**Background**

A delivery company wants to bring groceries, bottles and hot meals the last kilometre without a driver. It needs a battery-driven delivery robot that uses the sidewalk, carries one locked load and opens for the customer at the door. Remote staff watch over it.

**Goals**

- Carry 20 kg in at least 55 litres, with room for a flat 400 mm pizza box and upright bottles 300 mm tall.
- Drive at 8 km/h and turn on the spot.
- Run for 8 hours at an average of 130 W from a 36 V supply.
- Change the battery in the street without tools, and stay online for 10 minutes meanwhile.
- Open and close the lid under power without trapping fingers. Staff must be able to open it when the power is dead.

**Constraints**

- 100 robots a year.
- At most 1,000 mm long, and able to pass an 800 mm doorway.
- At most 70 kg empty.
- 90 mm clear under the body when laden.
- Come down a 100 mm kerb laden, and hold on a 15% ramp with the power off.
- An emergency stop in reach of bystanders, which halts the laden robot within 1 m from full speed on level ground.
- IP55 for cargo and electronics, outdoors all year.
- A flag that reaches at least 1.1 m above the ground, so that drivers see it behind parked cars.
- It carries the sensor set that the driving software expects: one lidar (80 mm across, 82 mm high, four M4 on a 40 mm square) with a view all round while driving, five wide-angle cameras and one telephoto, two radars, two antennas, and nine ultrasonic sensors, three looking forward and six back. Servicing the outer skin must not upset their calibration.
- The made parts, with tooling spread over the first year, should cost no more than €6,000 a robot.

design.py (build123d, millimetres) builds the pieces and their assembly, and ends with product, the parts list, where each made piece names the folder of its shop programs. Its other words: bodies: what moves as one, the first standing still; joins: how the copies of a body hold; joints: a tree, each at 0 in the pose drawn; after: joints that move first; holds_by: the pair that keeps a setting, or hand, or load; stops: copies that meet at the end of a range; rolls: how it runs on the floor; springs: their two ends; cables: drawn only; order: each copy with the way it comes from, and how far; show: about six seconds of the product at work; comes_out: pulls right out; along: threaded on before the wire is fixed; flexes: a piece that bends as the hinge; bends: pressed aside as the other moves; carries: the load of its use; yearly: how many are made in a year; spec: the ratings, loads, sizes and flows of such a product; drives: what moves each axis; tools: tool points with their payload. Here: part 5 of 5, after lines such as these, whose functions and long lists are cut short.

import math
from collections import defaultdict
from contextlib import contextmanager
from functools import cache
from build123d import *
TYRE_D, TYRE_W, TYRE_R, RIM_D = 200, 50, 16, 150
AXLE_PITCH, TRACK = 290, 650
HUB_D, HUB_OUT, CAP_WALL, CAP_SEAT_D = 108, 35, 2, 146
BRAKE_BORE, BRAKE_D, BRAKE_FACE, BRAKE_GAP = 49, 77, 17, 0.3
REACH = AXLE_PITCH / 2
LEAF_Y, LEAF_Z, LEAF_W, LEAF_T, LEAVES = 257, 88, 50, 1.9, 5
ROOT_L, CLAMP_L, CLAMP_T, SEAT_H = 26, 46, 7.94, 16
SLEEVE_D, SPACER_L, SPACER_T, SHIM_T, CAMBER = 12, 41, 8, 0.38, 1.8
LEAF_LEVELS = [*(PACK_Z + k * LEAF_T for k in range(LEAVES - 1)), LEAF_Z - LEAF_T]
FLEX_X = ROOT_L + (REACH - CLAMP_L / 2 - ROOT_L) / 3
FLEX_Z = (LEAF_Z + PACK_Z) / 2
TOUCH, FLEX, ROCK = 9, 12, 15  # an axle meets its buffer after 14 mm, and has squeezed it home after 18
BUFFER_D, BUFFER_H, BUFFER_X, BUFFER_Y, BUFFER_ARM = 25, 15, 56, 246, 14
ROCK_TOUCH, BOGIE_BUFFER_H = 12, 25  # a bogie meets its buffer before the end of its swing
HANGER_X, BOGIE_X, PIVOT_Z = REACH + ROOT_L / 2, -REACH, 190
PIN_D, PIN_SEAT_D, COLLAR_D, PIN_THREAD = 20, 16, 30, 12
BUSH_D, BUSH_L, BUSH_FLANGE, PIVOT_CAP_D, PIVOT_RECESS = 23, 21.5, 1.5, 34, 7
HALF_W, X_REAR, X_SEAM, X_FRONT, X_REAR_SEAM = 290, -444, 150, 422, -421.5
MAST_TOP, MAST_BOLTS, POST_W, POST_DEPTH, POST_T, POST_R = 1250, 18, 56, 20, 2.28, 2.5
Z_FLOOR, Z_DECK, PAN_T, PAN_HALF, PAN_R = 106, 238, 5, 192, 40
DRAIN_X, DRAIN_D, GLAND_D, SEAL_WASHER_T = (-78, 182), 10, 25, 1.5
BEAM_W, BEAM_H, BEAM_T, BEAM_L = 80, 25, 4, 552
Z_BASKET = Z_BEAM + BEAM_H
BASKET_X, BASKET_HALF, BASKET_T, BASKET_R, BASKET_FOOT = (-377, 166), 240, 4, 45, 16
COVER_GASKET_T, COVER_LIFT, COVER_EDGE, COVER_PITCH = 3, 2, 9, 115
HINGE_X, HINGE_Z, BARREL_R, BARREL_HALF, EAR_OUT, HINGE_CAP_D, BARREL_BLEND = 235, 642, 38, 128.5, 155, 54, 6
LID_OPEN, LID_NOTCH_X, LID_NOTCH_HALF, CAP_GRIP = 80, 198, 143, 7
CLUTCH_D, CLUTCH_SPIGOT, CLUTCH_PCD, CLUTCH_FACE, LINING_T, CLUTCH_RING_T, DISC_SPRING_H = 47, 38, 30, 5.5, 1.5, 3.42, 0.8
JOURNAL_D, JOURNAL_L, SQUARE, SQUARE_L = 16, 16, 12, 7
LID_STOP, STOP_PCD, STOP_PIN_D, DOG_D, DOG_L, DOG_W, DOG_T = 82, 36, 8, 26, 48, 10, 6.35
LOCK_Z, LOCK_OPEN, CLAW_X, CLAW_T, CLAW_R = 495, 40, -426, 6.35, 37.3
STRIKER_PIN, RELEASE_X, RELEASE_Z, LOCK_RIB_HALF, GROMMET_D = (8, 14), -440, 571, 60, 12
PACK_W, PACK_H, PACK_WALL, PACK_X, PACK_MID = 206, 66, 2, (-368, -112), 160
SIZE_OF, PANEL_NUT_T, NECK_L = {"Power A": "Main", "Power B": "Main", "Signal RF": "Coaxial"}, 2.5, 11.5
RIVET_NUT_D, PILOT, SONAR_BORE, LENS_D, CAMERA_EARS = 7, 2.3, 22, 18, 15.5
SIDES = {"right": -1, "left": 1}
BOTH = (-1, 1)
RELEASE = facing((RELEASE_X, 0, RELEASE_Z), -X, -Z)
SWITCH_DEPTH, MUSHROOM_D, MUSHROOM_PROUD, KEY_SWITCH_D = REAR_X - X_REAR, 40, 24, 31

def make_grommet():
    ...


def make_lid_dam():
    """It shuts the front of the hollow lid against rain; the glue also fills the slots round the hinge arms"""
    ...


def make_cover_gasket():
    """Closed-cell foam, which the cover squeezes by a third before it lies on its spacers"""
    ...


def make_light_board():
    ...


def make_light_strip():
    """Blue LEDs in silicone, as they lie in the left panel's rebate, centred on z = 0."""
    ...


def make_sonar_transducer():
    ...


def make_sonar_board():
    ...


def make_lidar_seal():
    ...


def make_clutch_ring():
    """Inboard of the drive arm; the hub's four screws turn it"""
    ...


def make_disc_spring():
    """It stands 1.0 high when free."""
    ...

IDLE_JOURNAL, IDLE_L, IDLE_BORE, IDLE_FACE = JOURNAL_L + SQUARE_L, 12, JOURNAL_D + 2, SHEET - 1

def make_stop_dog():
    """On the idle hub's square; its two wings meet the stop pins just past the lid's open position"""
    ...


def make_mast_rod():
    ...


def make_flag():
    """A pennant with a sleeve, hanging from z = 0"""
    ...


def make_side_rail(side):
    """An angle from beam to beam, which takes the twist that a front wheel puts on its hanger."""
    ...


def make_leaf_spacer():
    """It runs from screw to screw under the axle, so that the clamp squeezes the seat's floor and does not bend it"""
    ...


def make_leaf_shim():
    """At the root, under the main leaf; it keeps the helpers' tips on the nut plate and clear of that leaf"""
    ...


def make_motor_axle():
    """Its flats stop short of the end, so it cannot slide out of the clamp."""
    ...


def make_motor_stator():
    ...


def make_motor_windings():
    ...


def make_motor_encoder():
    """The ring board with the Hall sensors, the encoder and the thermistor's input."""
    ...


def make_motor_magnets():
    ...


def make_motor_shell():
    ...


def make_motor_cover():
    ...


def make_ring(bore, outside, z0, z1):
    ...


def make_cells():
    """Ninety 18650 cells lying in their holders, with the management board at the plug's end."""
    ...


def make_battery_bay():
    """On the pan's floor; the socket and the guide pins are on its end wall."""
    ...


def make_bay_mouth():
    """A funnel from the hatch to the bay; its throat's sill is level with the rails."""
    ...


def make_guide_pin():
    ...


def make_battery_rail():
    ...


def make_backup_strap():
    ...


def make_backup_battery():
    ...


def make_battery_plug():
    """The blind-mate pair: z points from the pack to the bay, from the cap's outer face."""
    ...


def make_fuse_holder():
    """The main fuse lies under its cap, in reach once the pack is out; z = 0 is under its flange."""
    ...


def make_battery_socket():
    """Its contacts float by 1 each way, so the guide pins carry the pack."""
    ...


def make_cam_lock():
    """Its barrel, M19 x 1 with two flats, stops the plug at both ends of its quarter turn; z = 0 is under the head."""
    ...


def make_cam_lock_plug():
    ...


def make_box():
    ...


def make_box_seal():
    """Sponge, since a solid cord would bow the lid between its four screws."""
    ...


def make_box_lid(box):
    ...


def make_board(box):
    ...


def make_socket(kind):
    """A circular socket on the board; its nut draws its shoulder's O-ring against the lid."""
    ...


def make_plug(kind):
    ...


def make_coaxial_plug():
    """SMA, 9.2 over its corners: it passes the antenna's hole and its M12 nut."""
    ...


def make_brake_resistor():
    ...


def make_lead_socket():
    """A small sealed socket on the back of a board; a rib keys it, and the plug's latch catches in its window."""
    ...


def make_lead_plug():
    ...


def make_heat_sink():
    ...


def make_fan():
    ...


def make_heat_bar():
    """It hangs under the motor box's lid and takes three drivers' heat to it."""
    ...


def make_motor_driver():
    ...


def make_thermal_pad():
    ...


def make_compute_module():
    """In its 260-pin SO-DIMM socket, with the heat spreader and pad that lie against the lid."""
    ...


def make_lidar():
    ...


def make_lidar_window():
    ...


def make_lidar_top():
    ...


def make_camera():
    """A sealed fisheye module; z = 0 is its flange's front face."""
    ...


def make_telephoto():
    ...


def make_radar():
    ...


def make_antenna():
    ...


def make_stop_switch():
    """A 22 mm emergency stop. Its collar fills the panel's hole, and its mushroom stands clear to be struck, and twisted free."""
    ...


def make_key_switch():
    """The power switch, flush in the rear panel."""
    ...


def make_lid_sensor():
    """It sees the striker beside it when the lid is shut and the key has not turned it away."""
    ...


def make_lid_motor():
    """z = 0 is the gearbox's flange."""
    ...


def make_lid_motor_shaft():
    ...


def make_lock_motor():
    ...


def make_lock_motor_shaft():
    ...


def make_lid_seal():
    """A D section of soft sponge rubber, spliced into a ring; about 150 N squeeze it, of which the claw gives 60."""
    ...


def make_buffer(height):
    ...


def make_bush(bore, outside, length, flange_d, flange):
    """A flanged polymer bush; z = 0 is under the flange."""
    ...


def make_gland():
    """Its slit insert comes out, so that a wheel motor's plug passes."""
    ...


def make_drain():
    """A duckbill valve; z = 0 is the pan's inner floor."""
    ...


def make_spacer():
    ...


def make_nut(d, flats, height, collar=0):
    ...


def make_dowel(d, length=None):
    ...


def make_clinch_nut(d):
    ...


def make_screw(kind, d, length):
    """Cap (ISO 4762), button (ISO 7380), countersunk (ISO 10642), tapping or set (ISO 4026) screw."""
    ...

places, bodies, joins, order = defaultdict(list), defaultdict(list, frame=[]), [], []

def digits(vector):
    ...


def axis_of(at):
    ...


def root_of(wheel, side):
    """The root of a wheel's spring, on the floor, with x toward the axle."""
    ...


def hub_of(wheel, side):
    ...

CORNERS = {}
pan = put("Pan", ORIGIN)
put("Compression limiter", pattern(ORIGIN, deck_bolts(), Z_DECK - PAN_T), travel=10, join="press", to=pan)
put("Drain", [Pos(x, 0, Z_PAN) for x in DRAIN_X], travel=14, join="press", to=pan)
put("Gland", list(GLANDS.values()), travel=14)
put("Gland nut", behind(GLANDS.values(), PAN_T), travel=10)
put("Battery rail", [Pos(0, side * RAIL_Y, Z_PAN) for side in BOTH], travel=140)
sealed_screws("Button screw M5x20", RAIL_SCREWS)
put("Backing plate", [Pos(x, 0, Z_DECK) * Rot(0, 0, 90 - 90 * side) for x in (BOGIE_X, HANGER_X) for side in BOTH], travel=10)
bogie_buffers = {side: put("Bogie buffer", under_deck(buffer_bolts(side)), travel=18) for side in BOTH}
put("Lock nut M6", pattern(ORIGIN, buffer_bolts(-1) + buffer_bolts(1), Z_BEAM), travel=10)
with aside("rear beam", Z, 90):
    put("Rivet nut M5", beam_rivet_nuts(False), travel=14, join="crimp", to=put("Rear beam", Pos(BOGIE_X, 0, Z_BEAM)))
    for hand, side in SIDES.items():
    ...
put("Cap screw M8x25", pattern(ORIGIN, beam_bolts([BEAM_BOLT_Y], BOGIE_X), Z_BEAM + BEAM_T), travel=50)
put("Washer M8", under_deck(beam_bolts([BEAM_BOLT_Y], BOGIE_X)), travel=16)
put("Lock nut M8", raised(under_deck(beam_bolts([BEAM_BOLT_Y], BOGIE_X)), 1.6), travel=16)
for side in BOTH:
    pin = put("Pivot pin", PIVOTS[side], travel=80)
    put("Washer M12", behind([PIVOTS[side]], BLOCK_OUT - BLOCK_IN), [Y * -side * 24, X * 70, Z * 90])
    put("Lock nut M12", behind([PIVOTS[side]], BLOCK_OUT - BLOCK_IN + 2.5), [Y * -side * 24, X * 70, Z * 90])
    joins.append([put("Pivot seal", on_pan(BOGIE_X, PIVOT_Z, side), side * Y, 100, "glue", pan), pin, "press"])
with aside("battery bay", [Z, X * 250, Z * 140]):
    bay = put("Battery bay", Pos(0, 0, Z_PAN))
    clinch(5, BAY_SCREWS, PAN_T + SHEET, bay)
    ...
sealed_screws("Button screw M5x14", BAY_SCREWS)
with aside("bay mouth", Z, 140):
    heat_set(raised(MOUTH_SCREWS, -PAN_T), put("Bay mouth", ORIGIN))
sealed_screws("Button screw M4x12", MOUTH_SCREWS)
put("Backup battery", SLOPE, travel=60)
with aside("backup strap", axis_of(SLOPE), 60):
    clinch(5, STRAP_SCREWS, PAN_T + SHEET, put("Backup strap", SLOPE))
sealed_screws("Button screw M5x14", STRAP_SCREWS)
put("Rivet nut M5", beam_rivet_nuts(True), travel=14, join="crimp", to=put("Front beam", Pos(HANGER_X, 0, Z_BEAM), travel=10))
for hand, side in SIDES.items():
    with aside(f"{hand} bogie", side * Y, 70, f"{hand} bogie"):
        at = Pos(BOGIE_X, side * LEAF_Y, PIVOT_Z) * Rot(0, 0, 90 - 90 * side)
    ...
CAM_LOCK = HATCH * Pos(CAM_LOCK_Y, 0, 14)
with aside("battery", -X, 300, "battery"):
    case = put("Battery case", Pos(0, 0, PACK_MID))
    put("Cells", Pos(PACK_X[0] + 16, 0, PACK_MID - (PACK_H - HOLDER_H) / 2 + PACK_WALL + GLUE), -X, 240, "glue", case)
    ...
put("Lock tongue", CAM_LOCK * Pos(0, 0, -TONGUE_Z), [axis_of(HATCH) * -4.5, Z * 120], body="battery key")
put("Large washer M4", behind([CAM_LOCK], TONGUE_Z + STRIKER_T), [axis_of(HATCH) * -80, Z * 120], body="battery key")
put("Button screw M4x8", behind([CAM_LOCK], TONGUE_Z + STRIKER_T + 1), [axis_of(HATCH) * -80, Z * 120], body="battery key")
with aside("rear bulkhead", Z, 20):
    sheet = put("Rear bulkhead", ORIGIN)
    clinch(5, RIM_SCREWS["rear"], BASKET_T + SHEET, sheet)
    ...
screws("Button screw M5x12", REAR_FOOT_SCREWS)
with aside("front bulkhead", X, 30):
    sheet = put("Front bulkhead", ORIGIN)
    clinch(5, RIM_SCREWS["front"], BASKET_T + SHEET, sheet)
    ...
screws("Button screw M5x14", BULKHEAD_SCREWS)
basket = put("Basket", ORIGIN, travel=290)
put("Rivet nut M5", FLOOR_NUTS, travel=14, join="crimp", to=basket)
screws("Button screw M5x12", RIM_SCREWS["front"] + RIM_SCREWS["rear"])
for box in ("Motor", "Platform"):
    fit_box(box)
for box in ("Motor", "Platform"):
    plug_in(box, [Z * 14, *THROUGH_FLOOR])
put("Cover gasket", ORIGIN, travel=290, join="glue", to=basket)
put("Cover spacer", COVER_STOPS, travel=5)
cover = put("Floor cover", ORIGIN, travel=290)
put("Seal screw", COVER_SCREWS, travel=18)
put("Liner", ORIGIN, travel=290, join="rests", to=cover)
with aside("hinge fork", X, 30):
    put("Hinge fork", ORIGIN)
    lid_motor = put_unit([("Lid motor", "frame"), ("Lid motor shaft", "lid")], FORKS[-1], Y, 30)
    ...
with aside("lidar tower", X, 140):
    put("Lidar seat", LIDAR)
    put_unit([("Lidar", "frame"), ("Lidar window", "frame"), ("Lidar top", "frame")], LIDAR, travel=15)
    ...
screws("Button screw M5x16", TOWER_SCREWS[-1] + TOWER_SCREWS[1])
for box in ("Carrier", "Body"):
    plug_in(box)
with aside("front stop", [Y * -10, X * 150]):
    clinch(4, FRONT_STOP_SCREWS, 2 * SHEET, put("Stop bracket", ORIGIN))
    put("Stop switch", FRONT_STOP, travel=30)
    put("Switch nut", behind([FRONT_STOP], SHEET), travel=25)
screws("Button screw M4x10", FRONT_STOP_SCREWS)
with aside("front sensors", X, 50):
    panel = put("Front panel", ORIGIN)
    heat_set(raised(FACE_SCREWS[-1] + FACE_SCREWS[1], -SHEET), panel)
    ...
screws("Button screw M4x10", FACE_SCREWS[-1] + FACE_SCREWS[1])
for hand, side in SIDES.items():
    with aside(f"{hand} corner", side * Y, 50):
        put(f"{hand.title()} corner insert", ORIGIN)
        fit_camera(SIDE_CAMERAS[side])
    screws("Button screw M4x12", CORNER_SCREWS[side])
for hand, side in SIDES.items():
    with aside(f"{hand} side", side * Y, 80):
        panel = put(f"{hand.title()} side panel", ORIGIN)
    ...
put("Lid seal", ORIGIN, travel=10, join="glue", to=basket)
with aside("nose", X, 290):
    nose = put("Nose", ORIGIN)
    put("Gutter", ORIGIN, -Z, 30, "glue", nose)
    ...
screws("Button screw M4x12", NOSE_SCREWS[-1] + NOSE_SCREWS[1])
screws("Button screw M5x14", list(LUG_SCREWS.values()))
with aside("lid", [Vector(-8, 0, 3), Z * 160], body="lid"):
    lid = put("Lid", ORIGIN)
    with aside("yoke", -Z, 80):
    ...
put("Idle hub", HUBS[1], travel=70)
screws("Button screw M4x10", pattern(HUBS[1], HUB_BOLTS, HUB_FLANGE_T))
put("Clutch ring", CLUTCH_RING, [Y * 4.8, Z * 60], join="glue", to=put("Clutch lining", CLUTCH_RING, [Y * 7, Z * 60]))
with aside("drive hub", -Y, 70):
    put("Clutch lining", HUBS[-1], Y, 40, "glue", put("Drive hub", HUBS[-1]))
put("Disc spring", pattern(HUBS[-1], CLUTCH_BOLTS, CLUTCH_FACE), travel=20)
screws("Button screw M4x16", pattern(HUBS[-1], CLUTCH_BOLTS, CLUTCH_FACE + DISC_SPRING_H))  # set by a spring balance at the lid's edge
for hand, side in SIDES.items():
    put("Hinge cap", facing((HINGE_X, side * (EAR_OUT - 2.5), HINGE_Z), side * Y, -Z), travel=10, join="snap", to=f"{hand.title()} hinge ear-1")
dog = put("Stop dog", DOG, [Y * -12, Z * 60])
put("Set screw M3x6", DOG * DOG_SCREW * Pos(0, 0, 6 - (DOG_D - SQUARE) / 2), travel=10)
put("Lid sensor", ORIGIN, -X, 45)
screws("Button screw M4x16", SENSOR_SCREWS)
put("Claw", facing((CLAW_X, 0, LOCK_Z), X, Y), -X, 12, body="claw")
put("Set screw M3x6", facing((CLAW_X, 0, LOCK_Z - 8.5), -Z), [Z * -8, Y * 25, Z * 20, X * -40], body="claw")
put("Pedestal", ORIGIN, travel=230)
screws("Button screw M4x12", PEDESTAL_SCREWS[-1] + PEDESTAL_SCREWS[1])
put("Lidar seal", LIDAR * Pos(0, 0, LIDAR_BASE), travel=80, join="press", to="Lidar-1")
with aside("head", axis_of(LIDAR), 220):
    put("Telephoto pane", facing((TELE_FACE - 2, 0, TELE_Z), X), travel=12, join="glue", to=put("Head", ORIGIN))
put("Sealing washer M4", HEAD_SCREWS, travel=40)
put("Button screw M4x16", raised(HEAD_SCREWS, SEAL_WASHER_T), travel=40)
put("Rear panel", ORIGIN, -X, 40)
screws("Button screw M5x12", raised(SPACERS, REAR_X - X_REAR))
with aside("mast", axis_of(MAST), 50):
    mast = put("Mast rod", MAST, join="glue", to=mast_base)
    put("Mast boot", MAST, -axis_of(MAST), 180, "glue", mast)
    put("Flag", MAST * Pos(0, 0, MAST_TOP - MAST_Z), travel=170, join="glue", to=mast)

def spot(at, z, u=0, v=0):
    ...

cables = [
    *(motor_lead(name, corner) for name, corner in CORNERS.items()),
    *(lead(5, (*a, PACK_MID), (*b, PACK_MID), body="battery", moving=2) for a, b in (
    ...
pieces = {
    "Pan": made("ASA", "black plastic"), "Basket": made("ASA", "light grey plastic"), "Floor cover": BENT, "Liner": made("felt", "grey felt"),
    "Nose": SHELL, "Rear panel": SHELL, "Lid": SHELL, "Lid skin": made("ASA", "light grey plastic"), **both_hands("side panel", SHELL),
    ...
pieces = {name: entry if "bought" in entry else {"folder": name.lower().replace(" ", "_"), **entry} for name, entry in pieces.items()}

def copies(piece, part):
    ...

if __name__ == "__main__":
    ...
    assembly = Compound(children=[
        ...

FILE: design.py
        *copies("Battery bay", make_battery_bay()),  # Battery bay
        *copies("Battery rail", make_battery_rail()),  # Battery rail
        *copies("Backup strap", make_backup_strap()),  # Backup strap
        *copies("Box", make_box()),  # Box
        *copies("Heat bar", make_heat_bar()),  # Heat bar
        *copies("Heat sink", make_heat_sink()),  # Heat sink
        *copies("Motor lid", make_box_lid("Motor")),  # Motor lid
        *copies("Platform lid", make_box_lid("Platform")),  # Platform lid
        *copies("Carrier lid", make_box_lid("Carrier")),  # Carrier lid
        *copies("Body lid", make_box_lid("Body")),  # Body lid
        *copies("Motor board", make_board("Motor")),  # Motor board
        *copies("Platform board", make_board("Platform")),  # Platform board
        *copies("Carrier board", make_board("Carrier")),  # Carrier board
        *copies("Body board", make_board("Body")),  # Body board
        *copies("Light board", make_light_board()),  # Light board
        *copies("Sonar board", make_sonar_board()),  # Sonar board
        *copies("Right side rail", make_side_rail(-1)),  # Right side rail
        *copies("Left side rail", make_side_rail(1)),  # Left side rail
        *copies("Cover gasket", make_cover_gasket()),  # Cover gasket
        *copies("Lid dam", make_lid_dam()),  # Lid dam
        *copies("Stop dog", make_stop_dog()),  # Stop dog
        *copies("Bay mouth", make_bay_mouth()),  # Bay mouth
        *copies("Leaf shim", make_leaf_shim()),  # Leaf shim
        *copies("Motor axle", make_motor_axle()),  # Motor axle
        *copies("Motor stator", make_motor_stator()),  # Motor stator
        *copies("Motor windings", make_motor_windings()),  # Motor windings
        *copies("Motor encoder", make_motor_encoder()),  # Motor encoder
        *copies("Inboard inner ring", make_ring(17, 24.4, -23, -11)),  # Inboard inner ring
        *copies("Outboard inner ring", make_ring(15, 21.4, 6, 17)),  # Outboard inner ring
        *copies("Inboard outer ring", make_ring(24.6, 40, -23, -11)),  # Inboard outer ring
        *copies("Outboard outer ring", make_ring(21.6, 35, 6, 17)),  # Outboard outer ring
        *copies("Motor seal", make_ring(17.1, 30, -29.5, -23.5)),  # Motor seal
        *copies("Motor magnets", make_motor_magnets()),  # Motor magnets
        *copies("Motor shell", make_motor_shell()),  # Motor shell
        *copies("Motor cover", make_motor_cover()),  # Motor cover
        *copies("Brake magnet", make_ring(BRAKE_BORE, BRAKE_D, 2, BRAKE_FACE - BRAKE_GAP)),  # Brake magnet
        *copies("Brake lining", make_ring(BRAKE_BORE, BRAKE_D, BRAKE_FACE, 20)),  # Brake lining
        *copies("Lid motor", make_lid_motor()),  # Lid motor
        *copies("Lid motor shaft", make_lid_motor_shaft()),  # Lid motor shaft
        *copies("Lock motor", make_lock_motor()),  # Lock motor
        *copies("Lock motor shaft", make_lock_motor_shaft()),  # Lock motor shaft
        *copies("Lidar", make_lidar()),  # Lidar
        *copies("Lidar window", make_lidar_window()),  # Lidar window
        *copies("Lidar top", make_lidar_top()),  # Lidar top
        *copies("Fisheye camera", make_camera()),  # Fisheye camera
        *copies("Telephoto camera", make_telephoto()),  # Telephoto camera
        *copies("Radar", make_radar()),  # Radar
        *copies("Antenna", make_antenna()),  # Antenna
        *copies("Antenna nut", make_nut(12, 18, 6)),  # Antenna nut
        *copies("Sonar transducer", make_sonar_transducer()),  # Sonar transducer
        *copies("Light strip", make_light_strip()),  # Light strip
        *copies("Stop switch", make_stop_switch()),  # Stop switch
        *copies("Key switch", make_key_switch()),  # Key switch
        *copies("Lid sensor", make_lid_sensor()),  # Lid sensor
        *copies("Switch nut", make_nut(22, 26, 4)),  # Switch nut
        *copies("Cells", make_cells()),  # Cells
        *copies("Backup battery", make_backup_battery()),  # Backup battery
        *copies("Battery plug", make_battery_plug()),  # Battery plug
        *copies("Battery socket", make_battery_socket()),  # Battery socket
        *copies("Guide pin", make_guide_pin()),  # Guide pin
        *copies("Cam lock", make_cam_lock()),  # Cam lock
        *copies("Cam lock plug", make_cam_lock_plug()),  # Cam lock plug
        *copies("Cam lock nut", make_nut(19, 22, 4)),  # Cam lock nut
        *copies("Motor driver", make_motor_driver()),  # Motor driver
        *copies("Thermal pad", make_thermal_pad()),  # Thermal pad
        *copies("Compute module", make_compute_module()),  # Compute module
        *copies("Fan", make_fan()),  # Fan
        *copies("Power A socket", make_socket("Power A")),  # Power A socket
        *copies("Power B socket", make_socket("Power B")),  # Power B socket
        *copies("Power C socket", make_socket("Power C")),  # Power C socket
        *copies("Power D socket", make_socket("Power D")),  # Power D socket
        *copies("Power E socket", make_socket("Power E")),  # Power E socket
        *copies("Power F socket", make_socket("Power F")),  # Power F socket
        *copies("Signal A socket", make_socket("Signal A")),  # Signal A socket
        *copies("Signal B socket", make_socket("Signal B")),  # Signal B socket
        *copies("Signal C socket", make_socket("Signal C")),  # Signal C socket
        *copies("Signal RF socket", make_socket("Signal RF")),  # Signal RF socket
        *copies("Lead socket", make_lead_socket()),  # Lead socket
        *copies("Power nut", make_nut(16, 19, PANEL_NUT_T)),  # Power nut
        *copies("Signal nut", make_nut(12, 15, PANEL_NUT_T)),  # Signal nut
        *copies("Power A plug", make_plug("Power A")),  # Power A plug
        *copies("Power B plug", make_plug("Power B")),  # Power B plug
        *copies("Power C plug", make_plug("Power C")),  # Power C plug
        *copies("Power D plug", make_plug("Power D")),  # Power D plug
        *copies("Power E plug", make_plug("Power E")),  # Power E plug
        *copies("Power F plug", make_plug("Power F")),  # Power F plug
        *copies("Signal A plug", make_plug("Signal A")),  # Signal A plug
        *copies("Signal B plug", make_plug("Signal B")),  # Signal B plug
        *copies("Signal C plug", make_plug("Signal C")),  # Signal C plug
        *copies("Signal RF plug", make_coaxial_plug()),  # Signal RF plug
        *copies("Lead plug", make_lead_plug()),  # Lead plug
        *copies("Gland", make_gland()),  # Gland
        *copies("Gland nut", make_nut(GLAND_D, 32, 5)),  # Gland nut
        *copies("Box seal", make_box_seal()),  # Box seal
        *copies("Drain", make_drain()),  # Drain
        *copies("Leaf spacer", make_leaf_spacer()),  # Leaf spacer
        *copies("Striker pin", make_dowel(*STRIKER_PIN)),  # Striker pin
        *copies("Grommet", make_grommet()),  # Grommet
        *copies("Clutch ring", make_clutch_ring()),  # Clutch ring
        *copies("Clutch lining", make_ring(CLUTCH_SPIGOT + 0.2, CLUTCH_D, 0, LINING_T)),  # Clutch lining
        *copies("Disc spring", make_disc_spring()),  # Disc spring
        *copies("Lidar seal", make_lidar_seal()),  # Lidar seal
        *copies("Fuse holder", make_fuse_holder()),  # Fuse holder
        *copies("Brake resistor", make_brake_resistor()),  # Brake resistor
        *copies("Main nut", make_nut(23, 27, PANEL_NUT_T)),  # Main nut
        *copies("Coaxial nut", make_nut(6.35, 8, PANEL_NUT_T)),  # Coaxial nut
        *copies("Beam sleeve", make_ring(8.4, SLEEVE_D, 0, BEAM_H - BEAM_T)),  # Beam sleeve
        *copies("Cover spacer", make_ring(5.3, 10, 0, COVER_LIFT)),  # Cover spacer
        *copies("Compression limiter", make_ring(8.4, SLEEVE_D, 0, PAN_T)),  # Compression limiter
        *copies("Sealing washer M4", make_ring(4.3, 10, 0, SEAL_WASHER_T)),  # Sealing washer M4
        *copies("Sealing washer M5", make_ring(5.3, 12, 0, SEAL_WASHER_T)),  # Sealing washer M5
        *copies("Lid seal", make_lid_seal()),  # Lid seal
        *copies("Buffer", make_buffer(BUFFER_H)),  # Buffer
        *copies("Bogie buffer", make_buffer(BOGIE_BUFFER_H)),  # Bogie buffer
        *copies("Bogie bush", make_bush(PIN_D + 0.05, BUSH_D + 0.04, BUSH_L, COLLAR_D, BUSH_FLANGE)),  # Bogie bush
        *copies("Idle bush", make_bush(JOURNAL_D + 0.05, IDLE_BORE + 0.04, 15, 24, 1)),  # Idle bush
        *copies("Mast rod", make_mast_rod()),  # Mast rod
        *copies("Flag", make_flag()),  # Flag
        *copies("Spacer", make_spacer()),  # Spacer
        *copies("Rivet nut M5", make_ring(5, RIVET_NUT_D, -12, 0)),  # Rivet nut M5

        *copies("Insert M4", make_ring(4, 5, -8, 0)),  # Insert M4
        *copies("Clinch nut M4", make_clinch_nut(4)),  # Clinch nut M4
        *copies("Clinch nut M5", make_clinch_nut(5)),  # Clinch nut M5
        *copies("Lock nut M6", make_nut(6, 10, 5.2, 1.8)),  # Lock nut M6
        *copies("Lock nut M8", make_nut(8, 13, 6.8, 2.4)),  # Lock nut M8
        *copies("Lock nut M12", make_nut(12, 18, 10.8, 3.6)),  # Lock nut M12
        *copies("Washer M8", make_ring(8.4, 16, 0, 1.6)),  # Washer M8
        *copies("Washer M12", make_ring(13, 24, 0, 2.5)),  # Washer M12
        *copies("Large washer M4", make_ring(4.3, 12, 0, 1)),  # Large washer M4
        *copies("Dowel 4", make_dowel(4)),  # Dowel 4
        *copies("Dowel 6", make_dowel(6)),  # Dowel 6
        *copies("Dowel 8", make_dowel(8)),  # Dowel 8
        *copies("Seal screw", make_screw("Button", 5, 16)),  # Seal screw
        *copies("Button screw M3x8", make_screw("Button", 3, 8)),  # Button screw M3x8
        *copies("Button screw M3x16", make_screw("Button", 3, 16)),  # Button screw M3x16
        *copies("Button screw M3x20", make_screw("Button", 3, 20)),  # Button screw M3x20
        *copies("Button screw M4x8", make_screw("Button", 4, 8)),  # Button screw M4x8
        *copies("Button screw M4x10", make_screw("Button", 4, 10)),  # Button screw M4x10
        *copies("Button screw M4x12", make_screw("Button", 4, 12)),  # Button screw M4x12
        *copies("Button screw M4x16", make_screw("Button", 4, 16)),  # Button screw M4x16
        *copies("Button screw M4x20", make_screw("Button", 4, 20)),  # Button screw M4x20
        *copies("Button screw M5x12", make_screw("Button", 5, 12)),  # Button screw M5x12
        *copies("Button screw M5x14", make_screw("Button", 5, 14)),  # Button screw M5x14
        *copies("Button screw M5x16", make_screw("Button", 5, 16)),  # Button screw M5x16
        *copies("Button screw M5x20", make_screw("Button", 5, 20)),  # Button screw M5x20
        *copies("Button screw M8x30", make_screw("Button", 8, 30)),  # Button screw M8x30
        *copies("Cap screw M8x25", make_screw("Cap", 8, 25)),  # Cap screw M8x25
        *copies("Cap screw M8x45", make_screw("Cap", 8, 45)),  # Cap screw M8x45
        *copies("Cap screw M8x50", make_screw("Cap", 8, 50)),  # Cap screw M8x50
        *copies("Countersunk screw M6x16", make_screw("Countersunk", 6, 16)),  # Countersunk screw M6x16
        *copies("Set screw M3x6", make_screw("Set", 3, 6)),  # Set screw M3x6
        *copies("Tapping screw 2.9x9.5", make_screw("Tapping", 2.9, 9.5)),  # Tapping screw 2.9x9.5
    ])

WHEEL_SPEED = round(8e6 / 3600 / (math.pi * TYRE_D) * 360)  # degrees a second at 8 km/h

product = {
    "name": "Sidewalk delivery robot",
    "yearly": 100,
    "pieces": pieces,
    "bodies": dict(bodies),
    "joins": joins,
    "joints": [
        *({"name": f"{hand} bogie", "type": "hinge", "on": "frame", "moves": f"{hand} bogie", "at": [BOGIE_X, side * LEAF_Y, PIVOT_Z], "axis": [0, 1, 0], "range": [-ROCK, ROCK], "holds_by": "load"}
          for hand, side in SIDES.items()),
        # The leaves bend over their free length
        *({"name": f"{name} spring", "type": "hinge", "on": c["on"], "moves": f"{name} axle", "at": digits(spot(root_of(c["wheel"], c["side"]), FLEX_Z, FLEX_X)),
           "axis": [0, 1 if c["wheel"] == "rear" else -1, 0], "range": [-FLEX, FLEX], "flexes": c["leaves"][-1]} for name, c in CORNERS.items()),
        *({"name": f"{name} wheel", "type": "hinge", "on": f"{name} axle", "moves": f"{name} wheel", "at": digits(hub_of(c["wheel"], c["side"]).position), "axis": [0, 1, 0]} for name, c in CORNERS.items()),
        {"name": "lock", "type": "hinge", "on": "frame", "moves": "claw", "at": [CLAW_X, 0, LOCK_Z], "axis": [1, 0, 0], "range": [0, LOCK_OPEN]},
        {"name": "lid", "type": "hinge", "on": "frame", "moves": "lid", "at": [HINGE_X, 0, HINGE_Z], "axis": [0, 1, 0], "range": [0, LID_STOP], "after": {"lock": LOCK_OPEN}},
        {"name": "battery", "type": "slide", "on": "frame", "moves": "battery", "at": [PACK_X[0], 0, PACK_MID], "axis": [-1, 0, 0], "range": [0, 300], "comes_out": True,
         "after": {"battery key": 90}, "holds_by": ["Lock tongue-1", pan]},
        {"name": "battery key", "type": "hinge", "on": "battery", "moves": "battery key", "at": digits(CAM_LOCK.position), "axis": digits(-axis_of(CAM_LOCK)), "range": [0, 90], "holds_by": cam_lock},
        {"name": "lid key", "type": "hinge", "on": "lid", "moves": "lid key", "at": digits(RELEASE.position), "axis": [1, 0, 0], "range": [0, 90], "holds_by": release},
    ],
    "stops": [
        *({"joint": f"{hand} bogie", "at": way * ROCK, "between": [f"Rocker-{k + 1}", bogie_buffers[side][way < 0]]} for k, (hand, side) in enumerate(SIDES.items()) for way in BOTH),
        *({"joint": f"{name} spring", "at": FLEX, "between": c["stop"]} for name, c in CORNERS.items()),
        {"joint": "lid", "at": LID_STOP, "between": [dog, stop_pins[0]]},
    ],
    "bends": [c["stop"][::-1] for c in CORNERS.values()] + [[buffer, f"Rocker-{k + 1}"] for k, side in enumerate(SIDES.values()) for buffer in bogie_buffers[side]],
    "springs": [{"copy": leaf, "from": [c["on"], digits(spot(root_of(c["wheel"], c["side"]), z + LEAF_T / 2, ROOT_L / 2))],
                 "to": [f"{name} axle", digits(spot(root_of(c["wheel"], c["side"]), z + LEAF_T / 2, REACH))]} for name, c in CORNERS.items() for leaf, z in zip(c["leaves"], LEAF_LEVELS)],
    "drives": [
        *({"joint": f"{name} wheel", "by": c["by"], "rated": 7, "peak": 13, "speed": WHEEL_SPEED, "brake": True} for name, c in CORNERS.items()),
        {"joint": "lid", "by": lid_motor, "rated": 14, "peak": 22, "speed": 60, "brake": True},
        {"joint": "lock", "by": lock_motor, "rated": 1.5, "peak": 2.5, "speed": 60, "brake": True},  # no brake, but a worm that locks itself
    ],
    "rolls": {"along": [1, 0, 0], "wheels": [[f"{name} wheel", c["tyre"]] for name, c in CORNERS.items()]},
    "tools": [{"on": basket, "at": [sum(BASKET_X) / 2, 0, Z_BASKET + BASKET_T], "payload_kg": 20}],
    "carries": [{"on": [basket, cover], "newtons": 200}],
    "cables": cables,
    "order": order,
    "show": [
        {"light": True, "move": {"roll": 700}, "seconds": 1.8},
        {"move": {"lock": LOCK_OPEN}, "seconds": 0.7},
        {"move": {"lid": LID_OPEN}, "seconds": 1.5},
        {"move": {"lid": 0}, "seconds": 1.5},
        {"move": {"lock": 0}, "seconds": 0.7},
        {"move": {"roll": 0}, "seconds": 1.4},
    ],
    # IP55 holds for the cargo, the boxes and the bought units; the nose and the pan are vented and drained
    "spec": {"size": [X_FRONT - X_REAR + MUSHROOM_PROUD, TRACK + 2 * HUB_OUT, MAST_TOP], "grams": 70000, "volts": 36, "watts": 130, "run_hours": 8, "ip": 55},
}
